**Hand-over after the visit to the prosthetics clinic**

The clinic fits children who have lost a right hand. It wants a myoelectric prosthetic hand, and will fit each one to a single child's arm socket. It expects about 30 a year.

**What the child does with it**
- Holds a 0.3 kg drinks bottle in a wrap grip, picks up small things between the tips, and holds a card or key against the side of the fingers.
- Changes grip without help from the other hand. The grip should settle round uneven objects.
- Goes from open to fully shut in 2 s or less.
- Hangs a 2 kg bag on one open finger, and knocks fingertips and thumb on furniture. Allow for 10 N on any tip without damage.

**Limits**
- 250 g at most, without battery and sensors.
- 190 mm at most from the socket's face to the longest fingertip, and 75 mm across the knuckles.
- During a long grip the shell may get no more than 15 °C warmer than the room.
- One control, within reach of the other hand, cuts all power. With the power off, the grip can be pulled open.
- Dry use at home and school.

**What it fits**
- The socket ends in a flat face, 28 mm across, with an M8 stud in its middle and six evenly spaced dogs at its rim, for slots 3 mm wide.
- A 7.4 V, 1000 mAh pack and two muscle sensors sit outside the hand, on leads. The pack comes off for charging.

**The clinic's own work**
It sets the travel and grip for each child from a computer, and wants to change a damaged finger with hand tools.

**Our side**
We are a small 3D-printing workshop. No moulds or dies will be made for this hand, and one person assembles it at a bench.

---

**What the loads ask**

I start with the worst handling loads, because a child's finger is thin. With a joint axis for the knuckle and 69 mm of finger ahead of it, a 10 N knock on the middle fingertip gives 690 N mm at that axis. The 2 kg bag hangs halfway along the first segment and gives only 20 N × 15 mm = 300 N mm. But it can slide out to the end joint, where the bent tip catches it, and there it gives 20 N × 52 mm = 1040 N mm. So the bag sizes the finger. It sizes the wrist too: it then acts 137 mm ahead of the wrist face and gives 2.7 N m.

The bottle weighs 2.9 N. Held between fingers and palm at a friction of 0.4, it needs about 3.7 N from the fingers.

**How many motors**

One motor for each finger would give the best grip round uneven things. A slim metal-geared servo of 30 × 10 × 22.5 mm weighs 22.8 g, and I expect the hand to weigh 215 g with one such servo for all four fingers. Three more make 283 g, which is over the limit. Motors in the forearm would save mass in the hand, but their tendons would have to cross a joint that unscrews and has an M8 stud in its middle.

The thumb is different. A tip pinch and a key grip need it in two places, and the child has no free hand to move it. So it gets two motors: a second slim servo to bend it, and a 23 × 8 mm micro servo to swing it across the palm. That makes three servos for fifteen joints. The two slim ones lie flat in one 10 mm layer of the palm, and the micro servo lies above the thumb's one, in the heel.

**One spool, four fingers**

The finger servo winds braided tendons on a 9 mm spool. A turn of 260° takes in π × 9.4 × 260/360 = 21.3 mm, and I estimate that the three joints of a finger use 19.6 mm. At 165°/s that takes 1.6 s.

If all four tendons were tied to the spool, the first finger to touch would stop the rest. A floating pulley would share the pull, but it needs some 20 mm of straight travel, and there are only 19 to 30 mm between spool and knuckles, where the tendons must also fan out. Instead, one braid serves two fingers and is looped round a grooved brass post on the spool. It slides toward the free finger when the other is stopped. Index and middle share one braid, ring and little the other. The two pairs are not balanced against each other, and the loop slides less as it winds up. A second finger servo would balance the pairs at 215 + 22.8 = 238 g, before its spool and the larger palm it needs; whether these stay within the 12 g left is still to be worked out. I ask the clinic whether balance within each pair is enough.

At the rated 0.25 N m the spool pulls 0.25/0.0047 = 53 N. I allow 22% for friction, which leaves 41 N. Half shut, the tendon stands 5.7 mm off the knuckle and off the middle joint, so it gives 41 × 11.4 = 470 N mm. The return cords take about 110 of that, which leaves 360. On a lever of 73 mm the fingertips then press 4.9 N together, against the 3.7 N needed. At stall the pull is 136 N. If only one pair is blocked, each strand carries 68 N, and the braid is good for 350 N.

The pull sits up to 14 mm above the servo's case, so the spool's far end runs in a 6 × 10 × 3 ball bearing. That bearing is bedded in epoxy after the servo is screwed down, so that it cannot force the shaft out of line. Each tendon runs to its knuckle in a PTFE liner with bends of 7 mm radius or more.

**Fingers that don't fold or wobble**

A tendon alone lets the middle joint straighten while the knuckle closes. A figure-of-eight cord in the first segment therefore ties the two joints one to one. An elastic cord along the back opens the finger.

Plain pins in nylon would cost little friction, but 0.1 mm of play across a 10 mm fork is 0.7 mm at the fingertip. Every finger joint gets ball bearings. Knuckles and middle joints have a flanged 2 × 6 × 2.5 in each cheek, an M2 screw as axle and a brass sleeve between the inner rings, so that the nut cannot pinch the fork. Head and nut make 15.2 mm overall, and the closest knuckles are 15.5 mm apart. End joints have two 2 × 5 × 2.3 bearings on a pressed 2 mm pin.

Each finger ends in a tenon that plugs into the chassis and is locked by a 1.5 mm spring pin. Knuckles in one piece with the chassis would save four printed parts, but a broken one would cost the whole frame. Two haunches deepen the tenon's root to a section modulus of 46 mm³. The knock gives 10 N × 76.5 mm there, or 17 MPa. The joint's open stop is worse: 690 N mm on a lever of 4.8 mm is 144 N on 7 mm², or about 20 MPa. The bag at the end joint raises the two to 26 and 31 MPa. Sintered nylon stands about 45 MPa.

**A thumb that swings without bending**

The thumb's carrier turns on two bearings 34.5 mm apart, one in the chassis and one on a stub of the deck. Its tendon crosses from deck to carrier exactly on the swing axis, so swinging does not pull on it. The 11 mm spool gives 44 N at rated torque. By the same working as for the fingers, the thumb presses about 4 N, so in a tip pinch the thumb sets the force.

A knock along the swing axis puts 10 N × 63 mm / 34.5 mm = 18 N on each bearing. A knock across it would strip the micro servo, so a tolerance ring between hub and crank slips at 0.3 N m, which is about 5 N at the tip. The child pushes the thumb back. The hub has its own bearing and floats on the servo's spline.

**Making thirty**

Without moulds, the shaped pieces are printed. Filament would leave weak layers and need supports inside forks and cord channels. Sintered PA12 needs none. Finger pieces are printed on their sides, so that the layers run along the load, and their bearing seats are reamed. Spools are turned from aluminium, because a servo spline would wear in nylon. The hub is stainless steel; sleeves and posts are brass. Servos, bearings, pins, liners and inserts are bought.

**Power and leads**

The servos run straight from the pack and draw 3 A together at stall. A slide switch at the palm's edge cuts everything. A full pack gives 8.4 V, and so 3 × 8.4/7.4 = 3.4 A, which could weld the contact of a 3 A switch. This one is no larger, but is rated for 6 A at 28 V DC. The pack plugs' 3 A is a limit for lasting current, so the controller allows full stall for 2 s only. The pack's leads enter beside the wrist stub, where a cable tie behind the wall takes their pull, and a plug parts them for charging. A rubber pad clamps the sensor ribbons. A five-contact port in the side wall takes the clinic's computer.

At its rated torque a servo turns 1.4 W into heat. Once the fingers stand still, the controller eases to half torque and 0.35 W, and gear and tendon friction must keep the grip: half torque alone would give (26.5 × 11.4 − 110)/73 = 2.6 N, under the 3.7 N for the bottle. If it slips, the controller must ease less, and the warming be worked out anew. I estimate 10 °C of warming.

**Assembly and service**

Inserts, comb pin and crank bearing go into the chassis first, then the wrist stub, the two slim servos with their spools, and the liners. The fingers are built on the bench, plugged in and pinned from the back. Tendons are threaded and clamped under a screw in each fingertip. Then come the deck, micro servo, board, thumb and covers. The floor of the thumb's hollow belongs to the deck, so the palm cover lifts off past the thumb. To change a finger, the clinic takes off both covers, frees the tendon at the fingertip, and punches out one pin. At the little finger a cover screw's post stands close to the punch's hole. Their radii add up to 2.9 + 0.55 = 3.45 mm, so the post is set 3.8 mm from the hole's axis; at 2.6 mm it would hide most of the hole.

**Check against the brief**

- Bottle, 0.3 kg: 4.9 N against 3.7 N; to be tested, above all on the eased current.
- Tip and key grips: to be tested; the thumb swings 95°.
- Change of grip without the other hand: met, by the swing motor.
- Uneven objects: to be tested within each pair of fingers, missed between the pairs.
- Closing in 2 s: met at rated speed, 1.6 s.
- Bag and knocks: up to 31 MPa at the fingers' stops, against about 45; to be tested with the bag at the end joint, and the stops enlarged if they yield. The thumb gives way sideways at 5 N.
- 250 g: 215 g estimated; to be weighed.
- 190 mm: met, 171 mm. 75 mm: met, 64 mm.
- 15 °C: to be tested.
- Power cut: met, with a 6 A switch for 3.4 A. Pulling the grip open against the dead gears: to be tested.
- Socket, pack and sensors: met, with an M8 insert, six slots and plugs.
- Setting by computer: the port is there, the firmware is to be tested. Changing a finger: met, as the punch reaches all four pins.
- Dry use: met; the joints have no seals.

The weakest spot is the deck's pillar under the thumb. I expect it to lift 0.25 mm in a rated pinch and 0.7 mm at stall, even with a fourth screw at its foot. Its stress, and its creep in a long grip, must be worked out before release; if either is too high, the pillar has to grow beyond its 7.2 mm width.

design.py (build123d, millimetres) builds the pieces and their assembly, and ends with product, the parts list, where each made piece names the folder of its shop programs. Its other words: bodies: what moves as one, the first standing still; joins: how the copies of a body hold; joints: a tree, each at 0 in the pose drawn; flexible: thin and springy; stops: copies that meet at the end of a range; couples: gears, screws, belts and cables; cables: drawn only; order: each copy with the way it comes from, and how far; show: about six seconds of the product at work; stands: false if it is held, hung or bolted down; mounted: what a wall, door or bench holds; beside: lies by the product; part_of: the larger machine; yearly: how many are made in a year; spec: the ratings, loads, sizes and flows of such a product; drives: what moves each axis; tools: tool points with their payload. Part 1 of 3:

FILE: design.py
"""Myoelectric right hand for a child: three servos, three tendons, fifteen joints.

It lies on its back, palm up (+z), fingers toward -y, thumb toward -x.
Each segment of a digit has its joint on the x axis, runs toward -y and bends toward +z.
"""

import math
from functools import cache

from build123d import *


# ---- printing
WALL = 1.6
GAP = 0.2  # between printed pieces that stand still
LEAD = 0.3  # lead-in of seats and sockets
INSERT_WALL = 1.0  # a heat-set insert is so much wider than its thread

# ---- palm: y, thumb side, little-finger side, back, palm, lean of the thumb side, fall of the palm, fullness of back, heel and edge
WRIST_Y, WRIST_WALL = 1, 4
PALM_ROWS = [
    (WRIST_Y, -34, 31.5, 7, 37.2, 4, 0.13, (3.4, 9, 4.5)),
    (-8, -33.1, 33.2, 5.6, 37.3, 3.1, 0.13, (3.4, 9.1, 4.5)),
    (-17, -32, 34.4, 4.6, 37, 1.7, 0.15, (3.4, 8.9, 4.5)),
    (-26, -31.1, 35, 4, 35.6, 0.1, 0.17, (3.5, 8.1, 4.5)),
    (-35, -30.6, 35.2, 3.9, 32.6, -0.4, 0.12, (3.6, 6.5, 4.5)),
    (-44, -30.4, 35.3, 4, 29.7, -0.6, 0.05, (3.9, 5.1, 4.5)),
    (-53, -30.1, 35.1, 4.2, 27.8, -0.9, 0.02, (4.2, 4.6, 4.5)),
    (-62, -29.7, 34.4, 4.3, 26.3, -1.3, 0.01, (4.6, 4.3, 4.5)),
    (-71, -29.2, 33.3, 4.6, 24.9, -1.5, 0.01, (4.8, 4.2, 4.5)),
    (-80, -28.7, 32, 4.9, 23.5, -1.5, 0.01, (5, 4.2, 4.5)),
]
SEAM_Z, SEAM_SLOPE = 21.7, (2.9, -4.5)  # the covers meet on a plane that falls toward the fingers and the thumb
NOSE_Y, NOSE_Z, NOSE_R, NOSE_LIP = 7, 7.6, 6, 5  # front of the palm, from each knuckle's axis
NOSE_RUNS = {"index": (-45, -19), "middle": (-8, -5), "ring": (6, 11), "little": (22, 45)}
STUD, STUD_PITCH, STUD_H, STUD_TURN, STUD_FROM = (1.5, 1.9), (2.2, 2.6), 0.45, 7, 12.6  # grip of the palm
DIMPLE_D, DIMPLE_PITCH, DIMPLE_DEPTH, DIMPLE_FROM = 6.2, (8.4, 7.4), 0.55, 7.5
BEAD_W, BEAD_H = 1.5, 0.4  # along the back cover's edge at the knuckles
EMBLEM_AT, EMBLEM_R, EMBLEM_Z = (-0.5, -25.2), 14.5, 2.2
EAR_CIRCLE, EAR_R, EAR_Z, EAR_TURN = 16.3, 4.3, 1.6, 85
RIBS = [((-7, -38), (-8, -57)), ((-2, -38), (6, -63)), ((3, -37), (16, -60)), ((7, -35), (21, -54))]
# heads of the five palm screws; the middle one stands on the deck, and the third leaves the punch's way to the little finger's pin free
PALM_SCREWS = [(-21.8, -66.8, 24.5), (1.9, -66, 25.4), (26.2, -60.3, 25), (27, -6.5, 31.2)]
DECK_POST = (2.2, -38.4, 28.8)
RIM_R, RIM_BEAD, RIM_H = 3.7, 1.1, 0.6  # raised round the middle screw
SWELL, SWELL_R, SWELL_L = ((1.2, 0), (4.4, -0.8)), 7.2, 7.5  # of the heel, over the swivel bearing
PAD_DEPTH, POST_R = 2.6, 2.9
WINDOW_X, WINDOW_Y = (26.4, 32.4), (-32, -12)
STUB_AT, STUB_D, STUB_NECK, STUB_FROM, STUB_TO = (4, 23), 28, 24, 4.5, 18
STUB_CIRCLE, STUB_SPIGOT, STUB_GRIP = 9.2, 8, 6.2  # fixing of the stub
SOCKET_INSERT = (9.7, 12.7)  # hole and length of the M8 heat-set insert, whose 10.2 knurl melts into it

# ---- fingers: knuckle, splay, first segment, middle segment, fingertip
LONG, SHORT = 30.5, 28.5
TIP, LITTLE_TIP = 17, 15.5
FINGERS = {
    "index": ((-23, -79.5, 13.4), -5, SHORT, 20, TIP),
    "middle": ((-6.2, -84.3, 13), -4, LONG, 21.5, TIP),
    "ring": ((10, -78, 12), -2, LONG, 20, TIP),
    "little": ((25.5, -73, 12), 3, SHORT, 19, LITTLE_TIP),
}
FINGER_LIFT, TIP_BEND = 3, 40  # of the open hand
FINGER_BEND, THUMB_BENDS = 90, (60, 70)
CHEEK_R, CHEEK_IN, CHEEK_OUT = 6, 3.7, 5.9
TONGUE_R, TONGUE_HALF, CORE_R, GROOVE_HALF = 5.6, 3.4, 3.6, 1
STOP_Y = 4.3  # the beak of a tongue meets the fork here when the joint is open
NECK_Z, LIP_Z = 4.4, 5  # the lip of a fork meets the tongue's neck when the joint is shut
THUMB_END_CORE = 3.05  # smaller, so that the link cord bends the thumb's end 70 degrees while its base bends 60
ANCHOR_Y, ANCHOR_D, ANCHOR_KNOT, ANCHOR_WEB = 0.6, 0.8, 1.8, 1.2  # the link cord passes a web behind each core, with a knot's seat on either side
PAD_Z, KNURL, KNURL_PITCH, KNURL_H = 5.2, 1, 1.5, 0.3  # grip of the digits, as fine as powder prints it
TENDON_Z, TENDON_WAY, ELASTIC_Z, ELASTIC_WAY = 2.4, 1.8, -3.7, 2
GUIDE_D, GUIDE_L, GUIDE_Y, GUIDE_Z = 1, 10, 9.2, 3.1  # steel pins across the segments, under which the tendon runs
END_R, END_IN, END_OUT, END_CORE, END_RANGE = 4.3, 3.2, 5.2, 3.3, 70
END_PIN_D, END_PIN_L, END_STOP, FORK_PLAY = 2, 10, 3.2, 0.25  # inside of the end joint
END_BOSS, END_FLOAT = 2.8, 0.1  # the cheeks' bosses meet the inner rings only
CLAMP_Y, CLAMP_Z, THUMB_CLAMP_Y, THUMB_CLAMP_Z = -9.6, -1.7, -19, -3  # screws that hold the tendons' ends
TIP_WAYS = [(1.2, (-2.9, 2.5), (-6.8, -2.3)), (1.5, (-3.2, -2.9), (-5.6, -2.5))]  # of tendon and elastic in a fingertip: diameter, from, to
CLAMP_POCKET, CLAMP_GAP = 4.8, 0.25  # the head squeezes the 0.4 tendon to this
# fingertip: share of its length, width, back, pad
TIP_ROWS = [(-0.06, 10, -4.3, 4.3), (0.2, 11, -4.5, 5), (0.45, 10.8, -4.3, 5.1), (0.68, 9.5, -3.8, 4.4), (0.86, 7.2, -2.9, 3.2), (0.96, 4.2, -1.7, 1.8), (1, 1, -0.4, 0.4)]
SEAT_Y, TENON_L, TENON_Z, TENON_PLAY = 7.5, 5.8, (-2.6, 2.2), 0.15  # knuckles plug into the chassis
COLLAR, HAUNCH_Z, HAUNCH_END, HAUNCH_GAP = (5.6, 5.8), 5.3, 11, 3  # two haunches deepen a tenon toward its root
KNUCKLE_GUIDE, KNUCKLE_GUIDE_L = (6.7, 4.1), 6  # the pin in the collar keeps the tendon off the liner's mouth
LOCK_AT, LOCK_D, LOCK_L, KNOT = (-1.6, 9.7, -4.8), 1.5, 6, 3.4
LINER_D, LINER_BORE, LINER_WAY, LINER_FLARE, LINER_Z, THUMB_LINER_Z = 2, 1, 2.4, 0.6, 3.4, 3
# liners: y of the first bend, distance of the second from the knuckle's seat, and their radii
LINER_BENDS = {"index": (-65, 6.9, (9, 7)), "middle": (-62.5, 4.5, (8, 8)), "ring": (-59, 4, (15, 15)), "little": (-56.3, 4.6, (7, 7))}

# ---- thumb; the carrier swings about y, and its lengths run from the wrist face
SWIVEL_AT, SWIVEL_YAW, SWIVEL_UP, SWIVEL_RANGE = (-29.5, 0, 34), 12, 20, (-17, 78)
THUMB_AT, THUMB_SPREAD, THUMB_FIRST, THUMB_CHEEK = (-10.5, -43.3, 0), 71, 29, 6.4
THUMB_ROWS = [(-6.9, 11.6, -5.9, 5.7), (-12, 12, -5.9, 5.8), (-17, 11.8, -5.5, 5.7), (-21, 10.8, -4.9, 5), (-24, 8.2, -3.8, 3.6), (-25.6, 4.6, -2.1, 2), (-26.2, 1, -0.4, 0.4)]
BAR_X, BAR, BAR_KNOT, HEEL_R = -11.4, (5.4, 7.4), -24, 7.3
BARREL_R, BARREL_Y, DOME_Y = 7, -29.1, -39
BARREL_GROOVES, WEB_H, WEB_BLEND = (-31.6, -34.6), 6.2, 4
CRANK_R, CRANK_Y, CRANK_ARM, ARM_H = 8.5, (1, 10), 3.8, 8.6
DOG_H, DOG_L = 5.2, 1.8  # the bar's square end lies in a slot of the crank
SCOOP_X, SCOOP_Y, SCOOP_Z, SCOOP_R, TRAY_PLAY = 7.7, (-59.5, -28.7), -7.8, 7, 0.3
PILLAR_Y, PILLAR_W, PIVOT_Y, HEEL_ROOM = (-28.8, -23), 7.2, -29.9, 10.6  # the barrel turns on a stub of the deck
THUMB_LINER_R, SWIVEL_LINER_TURN, SWIVEL_LINER_LEAN, SWIVEL_LINER_TAIL = 6, 108, 7, 3.5
HUB_BOSS, HUB_RACE_Y, HUB_COLLAR, HUB_COLLAR_Y, HUB_END = 12.6, 1.6, 9, 5.5, 9.8  # the crank turns on a boss of the chassis
CLUTCH, CLUTCH_STRIP, CLUTCH_WAVES = (6, 7, 4), 0.2, 12  # tolerance ring: bore, outside, width; it slips at 0.3 N m, before a knock strips the gears

# ---- bearings: bore, outside, width
JOINT_BEARING, FLANGE = (2, 6, 2.5), (7.2, 0.6)
END_BEARING, END_FLANGE, DRIVE_BEARING = (2, 5, 2.3), (6.1, 0.6), (6, 10, 3)
INNER_SHOULDER, OUTER_SHOULDER, RELIEF = 7.2, 8.6, 0.3  # each touches one ring of a drive bearing only
SLEEVE_D, SLEEVE_BORE = 3, 2.1
AXLE_L, AXLE_HEAD = 14, (3.5, 1.2)  # the screw ends flush with its nut, and its low head passes the next finger's
PRESS, SLIDE, GLUE_GAP, BED = 0.04, 0.02, 0.04, 0.1  # fits in nylon: pressed and slid into reamed seats, glued pins, epoxy on faces as sintered
RING_FIT = 0.005  # a journal is so much over its bearing's bore where it is pressed (k5), and under it where it slides in (g6)

# ---- slim servos with flat lugs: length, thickness, case height, axis from the end, collar, spline, spline's top
SERVO = (30, 10, 22.5, 7.5, 1.3, 5, 4.5)
MICRO = (23, 8, 16.5, 4.2, 1, 4, 4)
SERVO_LUGS, MICRO_LUGS = [(10.5, -5, -4.5), (-25.5, -5, -4.5)], [(-21.5, -1, -11), (-11, -1, -19.2)]
LUG_T, LUG_R, SPLINE_TEETH, SPLINE_DEPTH, SPLINE_NOSE = 2, 2.6, 25, 0.25, 0.5
FLOOR_Z, SERVO_Z, DECK_Z, KNUCKLE_WALL_Z = (8.8, 11), 16, (21, 23), 20
FINGER_SERVO_AT, THUMB_SERVO_AT, MICRO_Y, MICRO_DROOP = (-1, -40.7, SERVO_Z), (-15.5, -25.8, SERVO_Z), -5.2, 15
DECK_SCREWS = [(-26.2, -10), (10.2, -13.5), (10.2, -28.5)]
PILLAR_GRIP, PILLAR_HOLE = 5, 2.6  # a screw through the deck and the thumb servo's lug holds the pillar down against a pinch

# ---- spools, along their servo's output from the top of its case
SPOOL_FROM, SPOOL_WEB, GROOVE_DEPTH, LINE_HOLE, LINE_SINK, LINE_WAY = 1.6, 1, 0.9, 0.8, 1.4, 1.5
FINGER_SPOOL_D, FINGER_HUB_D, FINGER_DRUM, JOURNAL_FROM, SPOOL_WELL = 9, 8, (6.4, 16.8), 17.3, 14
LANES, LANE_W = (9.15, 14.05), 4.3  # one for index and middle finger, one for ring and little finger
LANE_DEPTH = 1.4  # the flanges rise past the posts' grooves and close them, so that a slack tendon stays on its post
POST, POST_SHANK, POST_FIT, POST_GROOVE = (4, 1.6), (2.5, 2.2), 0.03, 0.5  # balance posts: diameter and length of head and shank, press, radius of the groove
THUMB_SPOOL_D, THUMB_GROOVE, GROOVE_W, GROOVE_FLARE = 11, 3.3, 1.6, 0.45
THUMB_WAY, M2_CLEAR, HEAD_ROOM = 4.1, 2.2, 4.2
THUMB_WELL, THUMB_KNOT_ROOM = 6, 7.6
FINGER_TURN, THUMB_TURN = 260, 120  # 21.3 and 11.9 mm of tendon, of which the joints take 19.6 and 11.1
COMB_Y, COMB_X, COMB_Z, COMB_SLIT, LINER_FROM = (-56, -47.5), (5.8, 9, 12.2, 15.4), 16.4, 1.4, -51.5
COMB_PIN, COMB_PIN_Y = (2, 14), -49.4  # the tendons pass under it, and so enter their liners straight

# ---- control board, in the hand's own x and y
BOARD_Z, BOARD_T = 18, 1.6
BOARD_OUTLINE = [(13.6, -6.5), (23.6, -6.5), (23.6, -9.8), (31.9, -9.8), (32.6, -20), (32.6, -46), (32, -56.6), (19.4, -56.6), (19.4, -48.6), (20.6, -47.4), (20.6, -31.6), (13.6, -31.6)]
BOARD_SCREWS = [(23.6, -34.6), (22.3, -53)]
SWITCH_AT, SWITCH, SWITCH_LEVER, SWITCH_TRAVEL, SWITCH_PITCH = (28.5, -22), (6.9, 12.7, 8), (3, 4, 2.5), 4, 4.7
PORT_AT, PORT, PORT_PITCH = (26.3, -50.5), (6.3, 10.4, 2.4), 2
SERVO_SOCKETS, BATTERY_SOCKET, SENSOR_SOCKET = [(18.4, -16.5), (18.4, -22.1), (18.4, -27.7)], (18.4, -10.2), (26.4, -12.9)
PH, XH, SH, PLUG_OUT = (7.9, 4.5, 6), (7.4, 5.8, 7), (9, 2.9, 4.3), 1.5  # JST headers: length, width, depth
SLEEVE_AT, LEAD_SLEEVE_D = (19.5, 28), 3.8
TIE, TIE_HEAD, TIE_Y, TIE_TURN = (2.5, 1), (5, 4.7, 3.6), -2.8, -33
RIBBON_Z, RIBBON_PAD_X, RIBBON_PAD_T = 17.3, (22, 28), 1.5  # the pad is 2 thick before it is squeezed
TENDON_D, ELASTIC_D, SERVO_WIRE, BATTERY_WIRE, RIBBON_WIRE = 0.4, 1.4, 0.8, 1.6, 1

# ---- what lies beside the hand
BATTERY, BATTERY_AT, BATTERY_TURN = (86, 35, 15), (-53.5, 73.5), 51
ELECTRODE, ELECTRODES_AT = (18, 27, 9.5), [(70, 132, -20), (88, 106, -40)]
RCY, RCY_AT, RCY_TURN = (7.4, 4, 13), (47, 106), 30  # the pack comes off here to be charged

# ---- places
SWIVEL = Pos(*SWIVEL_AT) * Rot(0, 0, SWIVEL_YAW)
CARRIER = SWIVEL * Rot(0, SWIVEL_UP, 0)
THUMB_ROOT = Pos(*THUMB_AT) * Rot(0, 0, -THUMB_SPREAD) * Rot(0, 90, 0)
THUMB = CARRIER * THUMB_ROOT
THUMB_END = THUMB * Pos(0, -THUMB_FIRST, 0)
KNUCKLE = {n: Pos(*f[0]) * Rot(0, 0, f[1]) * Rot(-FINGER_LIFT, 0, 0) for n, f in FINGERS.items()}
MIDDLE = {n: KNUCKLE[n] * Pos(0, -f[2], 0) for n, f in FINGERS.items()}
END = {n: MIDDLE[n] * Pos(0, -f[3], 0) * Rot(-TIP_BEND, 0, 0) for n, f in FINGERS.items()}
AXLES = [*KNUCKLE.values(), *MIDDLE.values(), THUMB, THUMB_END]
FINGER_SERVO = Plane(FINGER_SERVO_AT, (0, 1, 0), (1, 0, 0)).location
THUMB_SERVO = Plane(THUMB_SERVO_AT, (-1, 0, 0), (0, -1, 0)).location
MICRO_SERVO = SWIVEL * Rot(0, MICRO_DROOP, 0) * Plane((0, MICRO_Y, 0), (-1, 0, 0), (0, 1, 0)).location
SEAM = Pos(0, 0, SEAM_Z) * Rot(*SEAM_SLOPE, 0)
TO_X, FROM_X, TO_Y, FROM_Y, DOWN = Rot(0, 90, 0), Rot(0, -90, 0), Rot(-90, 0, 0), Rot(90, 0, 0), Rot(180, 0, 0)
STUB = Pos(STUB_AT[0], WRIST_Y, STUB_AT[1]) * TO_Y
STUB_BOLTS = [Rot(0, 0, a) * Pos(0, -STUB_CIRCLE, 0) for a in (60, 180, 300)]
EARS = [Pos(*(Pos(*EMBLEM_AT) * Rot(0, 0, EAR_TURN + a) * Pos(EAR_CIRCLE, 0, EAR_Z)).position) for a in (0, 120, 240)]
LUG_SEATS = [
    *(FINGER_SERVO * Pos(*p) * TO_Y for p in SERVO_LUGS),
    *(THUMB_SERVO * Pos(*p) * Pos(0, LUG_T, 0) * FROM_Y for p in SERVO_LUGS),
]
PILLAR_SCREW = LUG_SEATS[2] * Pos(0, 0, PILLAR_GRIP)
MICRO_SEATS = [MICRO_SERVO * Pos(*p) * TO_Y for p in MICRO_LUGS]
PIVOT_END = PIVOT_Y - DRIVE_BEARING[2]
PIVOT_SEAT, PIVOT_SEAT_DEPTH = Pos(0, BARREL_Y, 0) * TO_Y, BARREL_Y - PIVOT_END
HUB_SEAT = SWIVEL * Pos(0, HUB_RACE_Y + DRIVE_BEARING[2], 0) * TO_Y
CLUTCH_SEAT = Pos(0, CRANK_Y[1], 0) * TO_Y
SWIVEL_LINER = SWIVEL * Rot(0, -SWIVEL_LINER_LEAN, 0)
COMB_SIDES = COMB_X[0] - LINER_WAY, COMB_X[-1] + LINER_WAY
COMB_PIN_Z = COMB_Z + (COMB_PIN[0] + TENDON_D) / 2
COMB_PIN_SEAT = Pos(COMB_SIDES[0], COMB_PIN_Y, COMB_PIN_Z) * FROM_X
RIBBON_PAD_Z = RIBBON_Z - RIBBON_WIRE / 2 - RIBBON_PAD_T - 0.02
BOARD_TOP = BOARD_Z + BOARD_T


def at(place, x=0, y=0, z=0):
    return (place * Pos(x, y, z)).position


def toward(place, x=0, y=0, z=0):
    return at(place, x, y, z) - place.position


# ---- shapes that many pieces use
def block(x, y, z):
    """A box between two values of each coordinate."""
    return Solid.make_box(x[1] - x[0], y[1] - y[0], z[1] - z[0], Plane((x[0], y[0], z[0])))


def rod(d, start, end):
    run = Vector(end) - Vector(start)
    return Solid.make_cylinder(d / 2, run.length, Plane(start, z_dir=run))


def turned(profile):
    """A body of revolution about z, from (radius, z) corners."""
    with BuildPart() as body:
        with BuildSketch(Plane.XZ):
            Polygon(*profile, align=None)
        revolve(axis=Axis.Z)
    return body.part


@cache
def bore(d, depth, lead=LEAD, through=False):
    """A hole from z = 0 down, with a lead-in at its mouth, or at both if it goes through."""
    r = d / 2
    floor = [(r, lead - depth), (r + lead, -depth)] if through else [(r, -depth)]
    return turned([(0, 0), (r + lead, 0), (r, -lead), *floor, (0, -depth)])


def insert_hole(thread, length):
    return bore(thread + INSERT_WALL, length + 1, 0.15)


def pipe(d, path, inside=0):
    with BuildPart() as tube:
        with BuildSketch(Plane(path @ 0, z_dir=path % 0)):
            Circle(d / 2)
            if inside:
                Circle(inside / 2, mode=Mode.SUBTRACT)
        sweep(path=path)
    return tube.part


def section(y, left, right, back, palm, lean, fall, fullness, count, step):
    """A closed outline across y. Fullness of the back and of both palm corners: 2 is an ellipse, 8 nearly square."""
    points = []
    for k in range(count):
        across, up = math.sin(2 * math.pi * k / count), -math.cos(2 * math.pi * k / count)
        n = fullness[0 if up < 0 else 1 if across < 0 else 2]
        reach = (abs(across) ** n + abs(up) ** n) ** (-1 / n)
        u, w = across * reach, up * reach
        x = left + (right - left) * (u + 1) / 2 - lean * w * (1 - u) / 2
        points.append((x, y, back + (palm - fall * x - back) * (w + 1) / 2))
    points = [Vector(p) for p in points]
    slopes = [(points[k - 2] - points[k - 1] * 8 + points[(k + 1) % count] * 8 - points[(k + 2) % count]) / 12 for k in range(count)]
    runs = [[k % count for k in range(start, start + step + 1)] for start in range(step // 2, count, step)]
    return Face(Wire([Edge.make_spline([points[k] for k in run], [slopes[run[0]], slopes[run[-1]]], parameters=list(range(step + 1)), scale=False) for run in runs]))


def limb(rows, back, pad):
    """A digit's body through rows (y, width, back, pad)."""
    with BuildPart() as body:
        loft([section(y, -w / 2, w / 2, z0, z1, 0, 0, (back, pad, pad), 24, 6) for y, w, z0, z1 in rows])
    return body.part


def knurl(width, length):
    """Raised diamonds on z = 0, about the origin."""
    step, reach = KNURL_PITCH / math.sqrt(2), KNURL / math.sqrt(2)
    across, along = int((width / 2 - reach) / step), int((length / 2 - reach) / step)
    with BuildPart() as diamonds:
        with BuildSketch(Plane.XY.offset(-KNURL_H)):
            with Locations([(i * step, j * step) for i in range(-across, across + 1) for j in range(-along, along + 1) if (i + j) % 2]):
                Rectangle(KNURL, KNURL, rotation=45)
        extrude(amount=2 * KNURL_H)
    return diamonds.part


def drum(radius, half, edge):
    with BuildPart() as body:
        Cylinder(radius, 2 * half, rotation=(0, 90, 0))
        fillet(body.edges().filter_by(GeomType.CIRCLE), edge)
    return body.part


# ---- joints of the digits
@cache
def tongue(neck, back=TONGUE_R, bend=FINGER_BEND):
    """The inner half of a joint. Its neck points to +y; its beak stops the open joint, and its shoulder the shut one."""
    beak = (-STOP_Y, -math.sqrt(TONGUE_R**2 - STOP_Y**2))
    foot, shoulder = (tuple(at(Rot(0, 0, 90 - bend), y, NECK_Z))[:2] for y in (math.sqrt(TONGUE_R**2 - NECK_Z**2), LIP_Z + 0.2))
    with BuildPart() as body:
        with BuildSketch(Plane.YZ):
            with BuildLine():
                Polyline(foot, shoulder, (neck, NECK_Z), (neck, -back), (0, -TONGUE_R), (-STOP_Y, -TONGUE_R), beak)
                ThreePointArc(beak, (-TONGUE_R, 0), foot)
            make_face()
        extrude(amount=TONGUE_HALF, both=True)
        chamfer(body.edges().filter_by(GeomType.CIRCLE), 0.4)
    return body.part


@cache
def tongue_ways(neck, core=CORE_R):
    """The groove for the cords, the anchor of the link cord, and the seat of the axle sleeve."""
    with BuildPart() as ways:
        with BuildSketch(Plane.YZ):
            Polygon((-8, -8), (neck, -8), (neck, -2.6), (0, -2.6), (0, 1.5), (neck, 1.5), (neck, 8), (-8, 8), align=None)
            Circle(core, mode=Mode.SUBTRACT)
        extrude(amount=GROOVE_HALF, both=True)
        add([rod(d, (0, core + ANCHOR_Y, low), (0, core + ANCHOR_Y, high)) for d, low, high in ((ANCHOR_D, -3, 2), (ANCHOR_KNOT, -3, 0), (ANCHOR_KNOT, ANCHOR_WEB, 3))])
        with Locations(Pos(TONGUE_HALF, 0, 0) * TO_X):
            add(bore(SLEEVE_D, 2 * TONGUE_HALF, through=True))
    return ways.part


def flanged_seats(half, bearing, flange):
    """Along x, for two flanged bearings whose outer faces are at x = +-half."""
    shoulder = half - flange[1]
    with BuildPart() as seats:
        with Locations(Pos(shoulder, 0, 0) * TO_X):
            add(bore(bearing[1] - PRESS, 2 * shoulder, 0.15, True))
        add([rod(flange[0] + GAP, (side * shoulder, 0, 0), (side * half, 0, 0)) for side in (-1, 1)])
    return seats.part


def guide_way(face):
    """The hole of a guide pin, and the slit in which the tendon rises from it when the joint bends."""
    with BuildPart() as way:
        add(rod(GUIDE_D + GLUE_GAP, (-8, -GUIDE_Y, GUIDE_Z), (8, -GUIDE_Y, GUIDE_Z)))
        add(block((-0.6, 0.6), (1 - GUIDE_Y, 0.5 - face), (TENDON_Z, 8)))
    return way.part


@cache
def fork_ways():
    """Slot, bearing seats and tendon guide of a fork whose body points to -y."""
    slot = TONGUE_R + 0.3
    with BuildPart() as ways:
        with BuildSketch(Plane.YZ):
            Circle(slot)
            Polygon((-STOP_Y, -9), (9, -9), (9, 9), (-NECK_Z, 9), (-NECK_Z, -1), (-STOP_Y, -1), align=None)
        extrude(amount=CHEEK_IN, both=True)
        add(flanged_seats(CHEEK_IN + JOINT_BEARING[2], JOINT_BEARING, FLANGE))
        add(guide_way(NECK_Z))
    return ways.part


@cache
def forked_segment(length, radius):
    back, pad = 0.15 - radius, length - 2 * radius - 2.4
    with BuildPart() as segment:
        add(limb([(0, 10.4, back + 0.2, 3), (-length / 4, 11.4, back, 4), (-length / 2, 12.1, back, 4.6), (-length * 3 / 4, 11.4, back, 4), (-length, 10.4, back + 0.2, 3)], 2.6, 3))
        with Locations((0, 0, 0), (0, -length, 0)):
            add(drum(radius, CHEEK_OUT, 1.3))
        with BuildPart() as grip:
            with BuildSketch(Plane.XY.offset(0.5)):
                with Locations((0, -length / 2)):
                    RectangleRounded(11, pad, 1.8)
            extrude(amount=PAD_Z - 0.5)
            fillet(grip.edges().group_by(Axis.Z)[-1], 1.2)
        with Locations((0, -length / 2, PAD_Z)):
            add(knurl(9, pad - 2.2))
        with BuildSketch(Plane.XZ.offset(NECK_Z)):  # lips
            RectangleRounded(2 * CHEEK_IN + 1.4, 2 * LIP_Z, 1)
        extrude(amount=length - 2 * NECK_Z)
        with Locations(Location(), Pos(0, -length, 0) * Rot(0, 0, 180)):
            add(fork_ways(), mode=Mode.SUBTRACT)
        with BuildSketch(Plane.XZ):  # slot for tendon, link cord and elastic
            with Locations((0, (TENDON_Z + ELASTIC_Z) / 2)):
                SlotCenterToCenter(TENDON_Z - ELASTIC_Z, 2 * GROOVE_HALF, rotation=90)
        extrude(amount=length, mode=Mode.SUBTRACT)
    return segment.part


@cache
def middle_segment(length):
    face, pad_end = CHEEK_R + 0.5, END_R - 0.2
    pad = Pos(0, -(face + length) / 2, (PAD_Z + pad_end) / 2) * Rot(math.degrees(math.atan2(PAD_Z - pad_end, length - face)), 0, 0)
    with BuildPart() as segment:
        add(limb([(-face, 11.3, -5.7, 5.7), (-(face + length) / 2, 11, -5.3, 5.2), (-length, 9.9, -4.1, 4.5)], 2.7, 4.5))
        split(bisect_by=Plane(pad), keep=Keep.BOTTOM)
        with Locations(pad * Pos(0, 1.3, 0)):
            add(knurl(8.4, length - face - 3))
        with Locations((0, -length, 0)):
            add(drum(END_R, END_OUT, 1.4))
        with BuildSketch(Plane.XZ.offset(length)):  # beaks, which stop the straight fingertip
            with Locations((0, -2.1)):
                RectangleRounded(9.6, 4.1, 1.4)
        extrude(amount=END_STOP)
        with Locations(Rot(0, 0, 180)):
            add(tongue(face))
            add(tongue_ways(face), mode=Mode.SUBTRACT)
        add(guide_way(face), mode=Mode.SUBTRACT)
        with BuildSketch(Plane.YZ):  # slot of the end joint
            with Locations((-length, 0)):
                Circle(END_R + FORK_PLAY)
            with Locations((-length - 1, 0)):
                Rectangle(8, 14)
        extrude(amount=END_IN, both=True, mode=Mode.SUBTRACT)
        add([rod(END_BOSS, (side * (END_IN - FORK_PLAY + END_FLOAT), -length, 0), (side * END_IN, -length, 0)) for side in (-1, 1)])
        add(rod(TENDON_WAY, (0, 0.5 - face, TENDON_Z), (0, -length, TENDON_Z - 0.2)), mode=Mode.SUBTRACT)
        add(rod(ELASTIC_WAY, (0, 0.5 - face, ELASTIC_Z), (0, -length, -2.6)), mode=Mode.SUBTRACT)
        add(block((-KNOT / 2, KNOT / 2), (-length, END_R + KNOT - length), (-7, -1.6)), mode=Mode.SUBTRACT)  # the elastic's stopper knot lies here
        with Locations(Pos(END_OUT, -length, 0) * TO_X):
            add(bore(END_PIN_D - PRESS, 2 * END_OUT, 0.2, True), mode=Mode.SUBTRACT)
    return segment.part


def clamp_pocket():
    """Its flat floor is z = 0. The tendon is hitched round the screw and pinched between head and insert; the elastic's knot lies behind."""
    with BuildPart() as pocket:
        with BuildSketch():
            with Locations((0, CLAMP_POCKET / 4)):
                SlotCenterToCenter(CLAMP_POCKET / 2, CLAMP_POCKET, rotation=90)
        extrude(amount=-5)
        with Locations(DOWN):
            add(bore(2 + INSERT_WALL, 4.5, 0.15))
    return pocket.part


@cache
def fingertip(length):
    half, clear = END_IN - FORK_PLAY, END_R + 0.3
    flank = [tuple(at(Rot(0, 0, END_RANGE + 0.7), reach, clear))[:2] for reach in (12, 0)]
    with BuildSketch(Plane.YZ) as swing:  # where the middle segment passes; its two ends are the joint's stops
        Polygon((-END_STOP, 0), (-END_STOP, -8), (8, -8), *flank, align=None)
        Circle(clear)
    with BuildPart() as tip:
        add(limb([(-share * length, *sizes) for share, *sizes in TIP_ROWS], 2.3, 2.3))
        extrude(swing.sketch, amount=8, both=True, mode=Mode.SUBTRACT)
        with BuildSketch(Plane.YZ):  # tongue
            Circle(END_R - 0.1)
            Polygon((0, -3.7), (0, 2), (-5, 2), (-5, -3.7), align=None)
        extrude(amount=half, both=True)
        with BuildSketch(Plane.YZ):  # groove for both cords
            Polygon((-4.5, 6), (-4.5, 2), (-2.6, 1), (-2.6, CLAMP_Z), (-3.4, CLAMP_Z), (-3.4, -6), (6, -6), (6, 6), align=None)
            Circle(END_CORE, mode=Mode.SUBTRACT)
        extrude(amount=0.85, both=True, mode=Mode.SUBTRACT)
        add([rod(d, (0, *start), (0, *end)) for d, start, end in TIP_WAYS], mode=Mode.SUBTRACT)
        with Locations((0, CLAMP_Y, CLAMP_Z)):
            add(clamp_pocket(), mode=Mode.SUBTRACT)
        add(flanged_seats(half, END_BEARING, END_FLANGE), mode=Mode.SUBTRACT)
    return tip.part


def make_first_segment_long():
    return forked_segment(LONG, CHEEK_R)


def make_first_segment_short():
    return forked_segment(SHORT, CHEEK_R)


def make_middle_segment():
    return middle_segment(FINGERS["index"][3])


def make_middle_segment_long():
    return middle_segment(FINGERS["middle"][3])


def make_middle_segment_short():
    return middle_segment(FINGERS["little"][3])


def make_fingertip():
    return fingertip(TIP)


def make_little_fingertip():
    return fingertip(LITTLE_TIP)


def knuckle_way():
    """The elastic rises to the middle of the tenon, where its hole weakens it least."""
    middle = sum(TENON_Z) / 2
    return Edge.make_spline([(0, 2.6, -3.6), (0.2, 5.4, -1.1), (0.6, SEAT_Y + 1, middle), (0.7, SEAT_Y + TENON_L + 0.3, middle)], [(0, 1, 0.9), (0, 1, 0)])


def tenon_side(start, end, play=0):
    """The outline of a tenon with its haunches, or of its socket."""
    low, high, root = TENON_Z[0] - play, TENON_Z[1] + play, HAUNCH_Z + play
    with BuildSketch(Plane.YZ) as side:
        Polygon((start, low), (end, low), (end, high), (HAUNCH_END + play, high), (SEAT_Y + play, root), (start, root), align=None)
    return side.sketch


def make_knuckle():
    low, high, sunk, end = *TENON_Z, 0.5 - TENON_PLAY - PRESS / 2, SEAT_Y + TENON_L
    ribs = [(side * x, z) for side in (-1, 1) for x, z in ((2.8, low + sunk), (2.8, high - sunk), (TONGUE_HALF - sunk, (low + high) / 2))]
    with BuildPart() as knuckle:
        add(tongue(SEAT_Y, 3.3))
        add(block((-TONGUE_HALF, TONGUE_HALF), (COLLAR[0], SEAT_Y), (0, COLLAR[1])))
        with BuildPart() as tenon:  # its crush ribs take up the play in the socket
            extrude(tenon_side(COLLAR[0], end), amount=TONGUE_HALF, both=True)
            chamfer(tenon.edges().group_by(Axis.Y)[-1], 0.5)
            add([rod(1, (x, SEAT_Y, z), (x, end - 0.7, z)) for x, z in ribs])
        add(tongue_ways(SEAT_Y), mode=Mode.SUBTRACT)
        add(block((-HAUNCH_GAP / 2, HAUNCH_GAP / 2), (SEAT_Y, end), (high, 8)), mode=Mode.SUBTRACT)  # the liner lies between the haunches
        add(rod(GUIDE_D + GLUE_GAP, (-8, *KNUCKLE_GUIDE), (8, *KNUCKLE_GUIDE)), mode=Mode.SUBTRACT)
        add(pipe(ELASTIC_WAY - 0.2, knuckle_way()), mode=Mode.SUBTRACT)
        with Locations(Pos(*LOCK_AT[:2], low - 0.2) * DOWN):
            add(bore(LOCK_D, 7, 0.3), mode=Mode.SUBTRACT)
    return knuckle.part


# ---- thumb
def make_thumb_segment():
    return forked_segment(THUMB_FIRST, THUMB_CHEEK)


def make_thumb_tip():
    face = -THUMB_ROWS[0][0]
    with BuildPart() as tip:
        add(limb(THUMB_ROWS, 2.5, 3.6))
        split(bisect_by=Plane.XY.offset(PAD_Z), keep=Keep.BOTTOM)
        with Locations((0, -face - 6, PAD_Z)):
            add(knurl(8.2, 10.4))
        with Locations(Rot(0, 0, 180)):
            add(tongue(face, bend=THUMB_BENDS[1]))
            add(tongue_ways(face, THUMB_END_CORE), mode=Mode.SUBTRACT)
        add(guide_way(face), mode=Mode.SUBTRACT)
        add(pipe(TENDON_WAY, thumb_tip_way()), mode=Mode.SUBTRACT)
        add(rod(ELASTIC_WAY, (0, 0.5 - face, ELASTIC_Z), (0, THUMB_CLAMP_Y + CLAMP_POCKET - 1, ELASTIC_Z)), mode=Mode.SUBTRACT)
        with Locations((0, THUMB_CLAMP_Y, THUMB_CLAMP_Z)):
            add(clamp_pocket(), mode=Mode.SUBTRACT)
    return tip.part


def thumb_tip_way():
    points = [(0, -THUMB_CHEEK, TENDON_Z), (0, -10.5, TENDON_Z - 0.1), (0, -13.6, 0.6), (0, THUMB_CLAMP_Y + 3.3, THUMB_CLAMP_Z - 0.6)]
    return Edge.make_spline(points, [(0, -1, 0), (0, -0.4, -1)])


def thumb_liner_path():
    """From its flare, which faces the stub on the swivel axis, round to the thumb's base joint."""
    end = at(THUMB_ROOT, 0, THUMB_CHEEK + 0.3, THUMB_LINER_Z)
    bend = (0, end.Y + math.sqrt(THUMB_LINER_R**2 - (THUMB_LINER_R + end.X) ** 2), 0)
    return Wire([Edge.make_line((0, PIVOT_END - 2 * RELIEF - LINER_FLARE, 0), bend), Edge.make_tangent_arc(bend, (0, -1, 0), end)])


def flare_place(path):
    """At the mouth of a liner's flare, with z pointing out of it."""
    return Plane(path @ 0 - (path % 0) * LINER_FLARE, z_dir=-(path % 0)).location


def liner_way(path):
    """Clear all round the liner, and countersunk for its flare."""
    with BuildPart() as way:
        add(pipe(LINER_WAY, path))
        with Locations(flare_place(path)):
            add(bore(LINER_WAY, LINER_FLARE, 0.42))
    return way.part


def make_thumb_carrier():
    neck = THUMB_CHEEK + 0.3
    grooves = [p for y in BARREL_GROOVES for p in ((BARREL_R, y + 0.5), (BARREL_R - 0.5, y), (BARREL_R, y - 0.5))]
    with BuildPart() as carrier:
        with BuildSketch():  # barrel
            with BuildLine():
                Polyline((0, DOME_Y - BARREL_R), (0, BARREL_Y), (BARREL_R - 0.6, BARREL_Y), (BARREL_R, BARREL_Y - 0.6), *grooves, (BARREL_R, DOME_Y))
                RadiusArc((BARREL_R, DOME_Y), (0, DOME_Y - BARREL_R), BARREL_R)
            make_face()
        revolve(axis=Axis.Y)
        with BuildSketch(Plane.XZ.offset(GAP - CRANK_Y[0])):  # bar
            with Locations((BAR_X, 0)):
                RectangleRounded(*BAR, 2.2)
        extrude(amount=CRANK_Y[0] - THUMB_AT[1] - 2)
        with BuildSketch(Plane.XZ.offset(0.8 - BARREL_Y)) as web:  # it blends into the barrel
            Circle(BARREL_R - 0.6)
            Rectangle(-BAR_X, WEB_H, align=(Align.MAX, Align.CENTER))
            fillet(web.vertices().group_by(Axis.X)[1], WEB_BLEND)
        extrude(amount=BARREL_Y - 0.8 - DOME_Y)
        add(block((BAR_X, 0), (THUMB_AT[1] + 2, DOME_Y), (-WEB_H / 2, WEB_H / 2)))
        with Locations(*[THUMB_ROOT * Pos(side * (TONGUE_HALF + 4), 0, 0) * TO_X for side in (1, -1)]):  # room for the cheeks
            Cylinder(THUMB_CHEEK + 0.5, 8, mode=Mode.SUBTRACT)
        with Locations(THUMB_ROOT):
            add(tongue(neck, bend=THUMB_BENDS[0]))
            add(tongue_ways(neck), mode=Mode.SUBTRACT)
        with BuildPart() as dog:
            add(block((BAR_X - BAR[0] / 2, BAR_X + BAR[0] / 2), (CRANK_Y[0] - GAP, CRANK_Y[0] + DOG_L), (-DOG_H / 2, DOG_H / 2)))
            chamfer(dog.edges().group_by(Axis.Y)[-1], LEAD)
        with Locations(Pos(BAR_X, CRANK_Y[0] + DOG_L, 0) * TO_Y):
            add(insert_hole(2, 3), mode=Mode.SUBTRACT)
        with Locations(PIVOT_SEAT):  # the tendon pulls the seat's shoulder onto the bearing
            add([bore(DRIVE_BEARING[1] + SLIDE, PIVOT_SEAT_DEPTH), bore(OUTER_SHOULDER, PIVOT_SEAT_DEPTH + 2 * RELIEF)], mode=Mode.SUBTRACT)
        add(liner_way(thumb_liner_path()), mode=Mode.SUBTRACT)
        add(rod(ELASTIC_WAY, (BAR_X, THUMB_AT[1] + 4.5, 0), (BAR_X, BAR_KNOT, 0)), mode=Mode.SUBTRACT)
        with Locations(Pos(BAR_X, BAR_KNOT, -BAR[1] / 2) * DOWN):  # the elastic's knot lies here
            add(bore(2.6, BAR[1] / 2 + 1.4, 0.1), mode=Mode.SUBTRACT)
    return carrier.part


def make_swivel_crank():
    inner, outer = CRANK_Y
    with BuildPart() as crank:
        with BuildSketch() as side:
            Polygon((0, inner), (CRANK_R - 0.6, inner), (CRANK_R, inner + 0.6), (CRANK_R, inner + 2), (CRANK_R - 0.5, inner + 2.5), (CRANK_R, inner + 3), (CRANK_R, outer), (0, outer), align=None)
            fillet(side.vertices().group_by(Axis.Y)[-1].sort_by(Axis.X)[-1], 2)
        revolve(axis=Axis.Y)
        with BuildPart() as arm:
            with BuildSketch(Plane.XZ.offset(-inner)):
                with Locations((BAR_X + 3, 0)):
                    RectangleRounded(BAR[0] + 6, ARM_H, 3)
            extrude(amount=-CRANK_ARM)
            fillet(arm.edges().group_by(Axis.Y)[-1], 0.6)
        with Locations(Pos(0, inner, 0) * FROM_Y):  # hollow over the chassis's boss
            add(bore(HUB_BOSS + 0.8, HUB_COLLAR_Y - inner, 0.2), mode=Mode.SUBTRACT)
        with Locations(CLUTCH_SEAT):
            add(bore(CLUTCH[1], outer - HUB_COLLAR_Y, through=True), mode=Mode.SUBTRACT)
        add(block((-20, BAR_X + BAR[0] / 2 + GAP), (inner, inner + DOG_L), (-(DOG_H + GAP) / 2, (DOG_H + GAP) / 2)), mode=Mode.SUBTRACT)
        add(rod(2.4, (BAR_X, inner, 0), (BAR_X, outer, 0)), mode=Mode.SUBTRACT)
    return crank.part


# ---- skin of the palm
@cache
def palm_body(inset=0, side=0):
    """The outer shape, or a room that lies so far inside it, and at the sides further still."""
    rows = [(y + (0.5 if inset and y == WRIST_Y else 0), left + inset + side, right - inset - side, back + inset, palm - inset * 1.03, *rest) for y, left, right, back, palm, *rest in PALM_ROWS]
    sections = [section(*row, 48, 4) for row in rows]
    with BuildPart() as body:
        for k in range(0, len(rows) - 1, 3):
            loft(sections[k : k + 4])
    return body.part


def knuckle_line(x):
    """y and z of the wave that runs through the four knuckles."""
    (_, y, z), runs = FINGERS["index"][0], list(NOSE_RUNS.items())
    for (a, (_, start)), (b, (end, _)) in zip(runs, runs[1:]):
        share = (1 - math.cos(math.pi * min(max((x - start) / (end - start), 0), 1))) / 2
        y, z = y + share * (FINGERS[b][0][1] - FINGERS[a][0][1]), z + share * (FINGERS[b][0][2] - FINGERS[a][0][2])
    return y, z


@cache
def nose(inset=0):
    """What the covers leave free round and ahead of the four knuckles."""
    face, r, centre, top = NOSE_Y + inset, NOSE_R - inset, NOSE_Y + NOSE_R, math.radians(58)
    crest = (centre - r * math.cos(top), NOSE_Z + r * math.sin(top))
    lip = (NOSE_LIP, -math.sqrt(face**2 - NOSE_LIP**2))
    with BuildSketch(Plane.YZ) as profile:
        with BuildLine():
            Polyline(crest, (crest[0] + 10, crest[1] + 10 / math.tan(top)), (crest[0] + 10, 25), (-25, 25), (-25, -20), (NOSE_LIP, -20), lip)
            RadiusArc(lip, (face, 0), -face)
            Line((face, 0), (face, NOSE_Z))
            RadiusArc((face, NOSE_Z), crest, r)
        make_face()
    with BuildPart() as room:
        loft([Pos(x, *knuckle_line(x)) * profile.sketch.face() for x in range(-34, 39, 4)])
    return room.part


@cache
def scoop(grow=0):
    """The hollow in which the barrel turns and the thumb bends."""
    with BuildPart() as hollow:
        add(block((-25, SCOOP_X + grow), (SCOOP_Y[0] - grow, SCOOP_Y[1] + grow), (SCOOP_Z - grow, 20)))
        corner = min(hollow.vertices(), key=lambda v: v.Y + v.Z - v.X)
        fillet([e for e in hollow.edges() if any(v.is_same(corner) for v in e.vertices())], SCOOP_R + grow)
    return SWIVEL * hollow.part


def scoop_plan(grow, z=(-30, 20)):
    """The scoop's outline, seen from the palm."""
    with BuildPart() as prism:
        add(block((-25, SCOOP_X + grow), (SCOOP_Y[0] - grow, SCOOP_Y[1] + grow), z))
        fillet(prism.edges().filter_by(Axis.Z).sort_by(Axis((0, 0, 0), (1, -1, 0)))[-1], SCOOP_R + grow)
    return SWIVEL * prism.part


def tray():
    """The floor of the scoop. It is part of the deck, so that the palm cover lifts off past the thumb."""
    with BuildPart() as room:
        add(scoop_plan(0))
        add(palm_body(WALL), mode=Mode.INTERSECT)
        add(scoop(WALL), mode=Mode.SUBTRACT)
    with BuildPart() as floor:
        add(scoop_plan(-TRAY_PLAY, (-30, -5.2)))
        add(palm_body(), mode=Mode.INTERSECT)
        for cut in (scoop(), room.part, SEAM * block((-60, 60), (-100, 20), (-40, GAP / 2))):
            add(cut, mode=Mode.SUBTRACT)
    return floor.part


def bar_room(r):
    """Where the carrier's bar passes round the heel."""
    with BuildPart() as room:
        add(block((-15, 0), (SCOOP_Y[1] - 1, 5), (0, 15)))
        add(rod(2 * r, (0, SCOOP_Y[1] - 2, 0), (0, 6, 0)), mode=Mode.SUBTRACT)
    return SWIVEL * room.part


def crank_room():
    return SWIVEL * rod(31, (0, CRANK_Y[0] - 0.4, 0), (0, 8, 0))


def back_half(grow):
    """Below the seam; at the heel it rises behind the carrier's bar."""
    with BuildPart() as half:
        add(SEAM * block((-60, 60), (-100, 20), (-40, grow)))
        add(SWIVEL * block((-20, 0), (SCOOP_Y[1] + WALL + GAP - grow, 10), (-20, grow - 1)))
        add(SWIVEL * block((-20, grow - 5.1), (SCOOP_Y[1] - grow - GAP / 2, 0), (-20, grow - 1)))
    return half.part


def on_skin(x, y, side):
    """Point and normal of the palm (side 1) or of the back (side -1)."""
    hits = palm_body().find_intersection_points(Axis((x, y, 0), (0, 0, 1)))
    return max(hits, key=lambda hit: side * hit[0].Z) if hits else (Vector(), Vector())


def behind_knuckles(x, y):
    return y - knuckle_line(x)[0]


def stud_places():
    places, grid = [], Pos(2, -57, 0) * Rot(0, 0, STUD_TURN)
    for spot in GridLocations(*STUD_PITCH, 31, 19):
        x, y, _ = at(grid * spot)
        side, ahead, _ = at(SWIVEL.inverse(), x, y, 0)
        in_scoop = math.hypot(max(side - SCOOP_X + SCOOP_R, 0), max(SCOOP_Y[0] + SCOOP_R - ahead, 0)) < SCOOP_R + 1.3
        at_screw = any(math.dist((x, y), s[:2]) < 3.7 for s in PALM_SCREWS) or math.dist((x, y), DECK_POST[:2]) < RIM_R + 2.2
        at_window = x > WINDOW_X[0] - 1.5 and y > WINDOW_Y[0] - 1.5
        if behind_knuckles(x, y) > STUD_FROM and not (in_scoop or at_screw or at_window):
            point, normal = on_skin(x, y, 1)
            if normal.Z > 0.7:
                places.append(Plane(point, toward(grid, y=1).cross(normal), normal).location)
    return places


def dimple_places():
    places, ridges = [], [Edge.make_line(*ends).trim(0, 0.8) for ends in RIBS]
    for row in range(11):
        for column in range(-4, 5):
            x, y = EMBLEM_AT[0] + (column + row % 2 / 2) * DIMPLE_PITCH[0], -4 - row * DIMPLE_PITCH[1]
            free = math.dist((x, y), EMBLEM_AT) > EMBLEM_R + 3.2 and all(math.dist((x, y), (e.position.X, e.position.Y)) > EAR_R + 3.2 for e in EARS)
            if free and behind_knuckles(x, y) > DIMPLE_FROM and all(ridge.distance_to((x, y, 0)) > 3.9 for ridge in ridges):
                point, normal = on_skin(x, y, -1)
                if normal.Z < -0.72:
                    places.append(Plane(point, normal.cross(Axis.Y.direction), normal).location)
    return places


def rib(start, end):
    """A spindle, half sunk in the back of the hand."""
    a, b = (on_skin(*p, -1)[0] + Vector(0, 0, 1.3) for p in (start, end))
    length = (b - a).length
    with BuildPart() as spindle:
        with BuildSketch(Plane.XZ):
            with BuildLine():
                Polyline((1.9, 0), (0, 0), (0, length), (0.9, length))
                ThreePointArc((0.9, length), (2.4, length * 0.4), (1.9, 0))
            make_face()
        revolve(axis=Axis.Z)
    return Plane(a, (b - a).cross(Axis.Z.direction).cross(b - a), b - a).location * spindle.part


def port_slot():
    return block((PORT_AT[0], 40), (PORT_AT[1] - PORT[1] / 2 - 0.3, PORT_AT[1] + PORT[1] / 2 + 0.3), (BOARD_TOP - 0.3, BOARD_TOP + PORT[2] + 0.3))


def countersink():
    """For an M2.5 countersunk screw whose head ends at z = 0."""
    return turned([(0, 8), (2.5, 8), (2.5, 0), (2.35, -0.2), (1.4, -1.15), (1.4, -PAD_DEPTH - 1), (0, -PAD_DEPTH - 1)])

def make_palm_cover():
    with BuildPart() as lip:  # the front wall ends above the chassis
        add(nose(WALL))
        split(bisect_by=Plane.XY.offset(KNUCKLE_WALL_Z + GAP), keep=Keep.TOP)
    with BuildPart() as room:
        add(palm_body(WALL))
        add(SWIVEL * rod(HEEL_ROOM, (0, SCOOP_Y[1], 0), (0, MICRO_Y, 0)))
        add([lip.part, scoop_plan(WALL, (SCOOP_Z - GAP, 20)), bar_room(HEEL_R - WALL)], mode=Mode.SUBTRACT)
        add([rod(2 * r, (x, y, z - PAD_DEPTH), (x, y, 45)) for (x, y, z), r in [*((s, 3.3) for s in PALM_SCREWS), (DECK_POST, 3.8)]], mode=Mode.SUBTRACT)
        add(MICRO_SEATS[1] * rod(2 * (POST_R + GAP), (0, 0, -14), (0, 0, GAP)))  # round a post of the deck
        x, y, z = at(FINGER_SERVO, z=JOURNAL_FROM + DRIVE_BEARING[2] / 2)  # a finger closes the open seat of the spool's bearing
        add(block((x - 1.2, x + 1.2), (y - 2, y + 2), (z + DRIVE_BEARING[1] / 2 + 0.35, 45)), mode=Mode.SUBTRACT)
    with BuildPart() as cover:
        add(palm_body())
        with BuildPart() as swelling:
            with BuildSketch(Plane(SWIVEL * Pos(0, SCOOP_Y[1] - 1, 0) * FROM_Y)):
                SlotArc(Edge.make_line(*SWELL), 2 * SWELL_R)
            extrude(amount=-SWELL_L)
            fillet(swelling.edges().filter_by(Plane(SWIVEL * FROM_Y)), 2)
        point, normal = on_skin(*DECK_POST[:2], 1)
        with Locations(Plane(point, z_dir=normal).offset(RIM_H - RIM_BEAD)):
            Torus(RIM_R, RIM_BEAD)
        add([nose(), scoop_plan(0), crank_room(), bar_room(HEEL_R)], mode=Mode.SUBTRACT)
        add(room.part, mode=Mode.SUBTRACT)
        add(back_half(GAP / 2), mode=Mode.SUBTRACT)
        with BuildSketch(Plane.XY.offset(BOARD_TOP + 5)):  # switch window
            with Locations((sum(WINDOW_X) / 2, sum(WINDOW_Y) / 2)):
                RectangleRounded(WINDOW_X[1] - WINDOW_X[0], WINDOW_Y[1] - WINDOW_Y[0], 0.8)
        extrude(amount=15, mode=Mode.SUBTRACT)
        add(port_slot(), mode=Mode.SUBTRACT)
        with BuildSketch(Plane(SWIVEL * Pos(0, PILLAR_Y[1], 0) * FROM_Y)):  # notch over the deck's pillar
            with Locations((0, -5)):
                SlotCenterToCenter(10, PILLAR_W + 3 * GAP, rotation=90)
        extrude(amount=PILLAR_Y[1] - BARREL_Y, mode=Mode.SUBTRACT)
        with Locations(*PALM_SCREWS, DECK_POST):
            add(countersink(), mode=Mode.SUBTRACT)
        with Locations(DECK_POST):
            Cylinder(3, 8, align=(Align.CENTER, Align.CENTER, Align.MIN), mode=Mode.SUBTRACT)
        marks = [Plane(p, n.cross(Axis.Y.direction), n) for p, n in (on_skin(WINDOW_X[0] - 4.2, SWITCH_AT[1] + dy, 1) for dy in (-3.5, 6.5))]
        with BuildSketch(marks[0]):  # a bar and a ring for on and off
            SlotOverall(4.4, 0.9)
        extrude(amount=0.45, both=True, mode=Mode.SUBTRACT)
        with BuildSketch(marks[1]):
            Circle(2)
            Circle(1.2, mode=Mode.SUBTRACT)
        extrude(amount=0.45, both=True, mode=Mode.SUBTRACT)
        with Locations(stud_places()):
            Box(*STUD, 2 * STUD_H)
    return cover.part


def make_back_cover():
    with BuildPart() as cover:
        add(palm_body())
        with Locations(dimple_places()):
            add(turned([(0, -DIMPLE_DEPTH), (DIMPLE_D / 2 - 0.3, -DIMPLE_DEPTH), (DIMPLE_D / 2 + 0.3, DIMPLE_DEPTH), (0, DIMPLE_DEPTH)]), mode=Mode.SUBTRACT)
        with BuildPart():  # bead
            add(palm_body(-BEAD_H))
            add(Pos(0, BEAD_W, 0) * nose(), mode=Mode.INTERSECT)
        add(back_half(-GAP / 2), mode=Mode.INTERSECT)
        with BuildPart() as emblem:
            with BuildSketch(Plane.XY.offset(EMBLEM_Z)):
                with Locations(EMBLEM_AT):
                    Circle(EMBLEM_R)
            extrude(amount=7)
            fillet(emblem.edges().group_by(Axis.Z)[0], 0.8)
            with Locations(EARS):
                add(turned([(0, 0), (EAR_R - 0.9, 0), (EAR_R, 0.9), (EAR_R, 7), (0, 7)]))
        add([rib(*ends) for ends in RIBS])
        for room in (palm_body(WALL), nose(), crank_room(), port_slot()):
            add(room, mode=Mode.SUBTRACT)
        with Locations((*EMBLEM_AT, EMBLEM_Z + WALL)):  # hollow behind the emblem
            Cylinder(EMBLEM_R - 2.6, 6, align=(Align.CENTER, Align.CENTER, Align.MIN), mode=Mode.SUBTRACT)
        with Locations(EARS):  # the chassis's feet stand in the ears
            add(turned([(0, -1), (1.15, -1), (1.15, WALL), (POST_R + GAP, WALL), (POST_R + GAP, 9), (0, 9)]), mode=Mode.SUBTRACT)
    return cover.part


def make_wrist_stub():
    neck, top = STUB_FROM - WRIST_Y, STUB_TO - WRIST_Y
    r, spigot = STUB_D / 2, STUB_SPIGOT / 2 - 0.15
    with BuildPart() as stub:
        with BuildSketch(Plane.XZ):
            Polygon((0, -3), (spigot - 0.5, -3), (spigot, -2.5), (spigot, 0), (STUB_NECK / 2, 0), (STUB_NECK / 2, neck), (r - 0.8, neck), (r, neck + 0.8), (r, top - 1), (r - 1, top), (0, top), align=None)
        revolve(axis=Axis.Z)
        add(block((-5, 5), (spigot - 1, 5), (-4, 0)), mode=Mode.SUBTRACT)  # clocking flat
        with Locations((0, 0, top)):  # notches for the socket's dogs
            with PolarLocations(r, 6, start_angle=8):
                Box(4, 3, 6, mode=Mode.SUBTRACT)
            add(bore(SOCKET_INSERT[0], SOCKET_INSERT[1] + 1), mode=Mode.SUBTRACT)  # M8 for the socket's stud
        with Locations(STUB_BOLTS):
            add(turned([(0, -1), (1.45, -1), (1.45, STUB_GRIP), (2.7, STUB_GRIP), (2.7, top + 1), (0, top + 1)]), mode=Mode.SUBTRACT)
    return stub.part


# ---- frame
def liner_corners(name):
    """From its shoulder in the comb to the finger's knuckle, in one plane."""
    x, (y, behind, _) = COMB_X[list(FINGERS).index(name)], LINER_BENDS[name]
    corner, end = (at(KNUCKLE[name], 0, SEAT_Y + back, LINER_Z) for back in (behind, 0))
    fall = (end.Z - COMB_Z) / (end.Y - LINER_FROM)
    return [Vector(px, py, COMB_Z + fall * (py - LINER_FROM)) for px, py in ((x, LINER_FROM), (x, y), (corner.X, corner.Y), (end.X, end.Y))]


def liner_path(name, in_plan=False):
    with BuildLine() as path:
        FilletPolyline(*[(p.X, p.Y, 0 if in_plan else p.Z) for p in liner_corners(name)], radius=LINER_BENDS[name][2])
    return path.wire()


def liner_groove(name):
    """Open from above, except where the comb, the screw posts and the socket's roof bridge it and keep the liner down."""
    (start, bend, *_), plan = liner_corners(name), liner_path(name, True)
    slope = Plane(start, z_dir=(bend - start).cross(Axis.X.direction))
    with BuildPart() as bridges:
        add([block((-40, 40), (LINER_FROM - 2.5, 0), (0, 30)), KNUCKLE[name] * block((-8, 8), (0, SEAT_Y + TENON_L), (-8, 15))])
        add([rod(2 * POST_R + GAP, (x, y, 0), (x, y, 30)) for x, y, _ in PALM_SCREWS[:3]])
        split(bisect_by=slope.offset(LINER_WAY / 2), keep=Keep.TOP)
    with BuildPart() as groove:
        with BuildSketch(Plane(plan @ 0, (1, 0, 0), plan % 0)):
            Rectangle(LINER_WAY, 25, align=(Align.CENTER, Align.MIN))
        sweep(path=plan)
        split(bisect_by=slope.offset(-LINER_WAY / 2), keep=Keep.TOP)
        add(bridges.part, mode=Mode.SUBTRACT)
    return groove.part


def swivel_liner_path():
    """From its flare in the end of the stub, on the swivel axis, down toward the thumb's spool."""
    start = Vector(0, PIVOT_END + LINER_FLARE, 0)
    turn = Pos(start) * Pos(0, 0, -THUMB_LINER_R) * Rot(-SWIVEL_LINER_TURN, 0, 0)
    bend, end = (at(turn, 0, y, THUMB_LINER_R) for y in (0, SWIVEL_LINER_TAIL))
    return Wire([Edge.make_tangent_arc(start, (0, 1, 0), bend), Edge.make_line(bend, end)])


def servo_room(sizes, play=GAP):
    length, thick, high, axis = sizes[:4]
    return block((axis - length - play, axis + play), (-thick / 2, thick / 2), (-high - play, play))
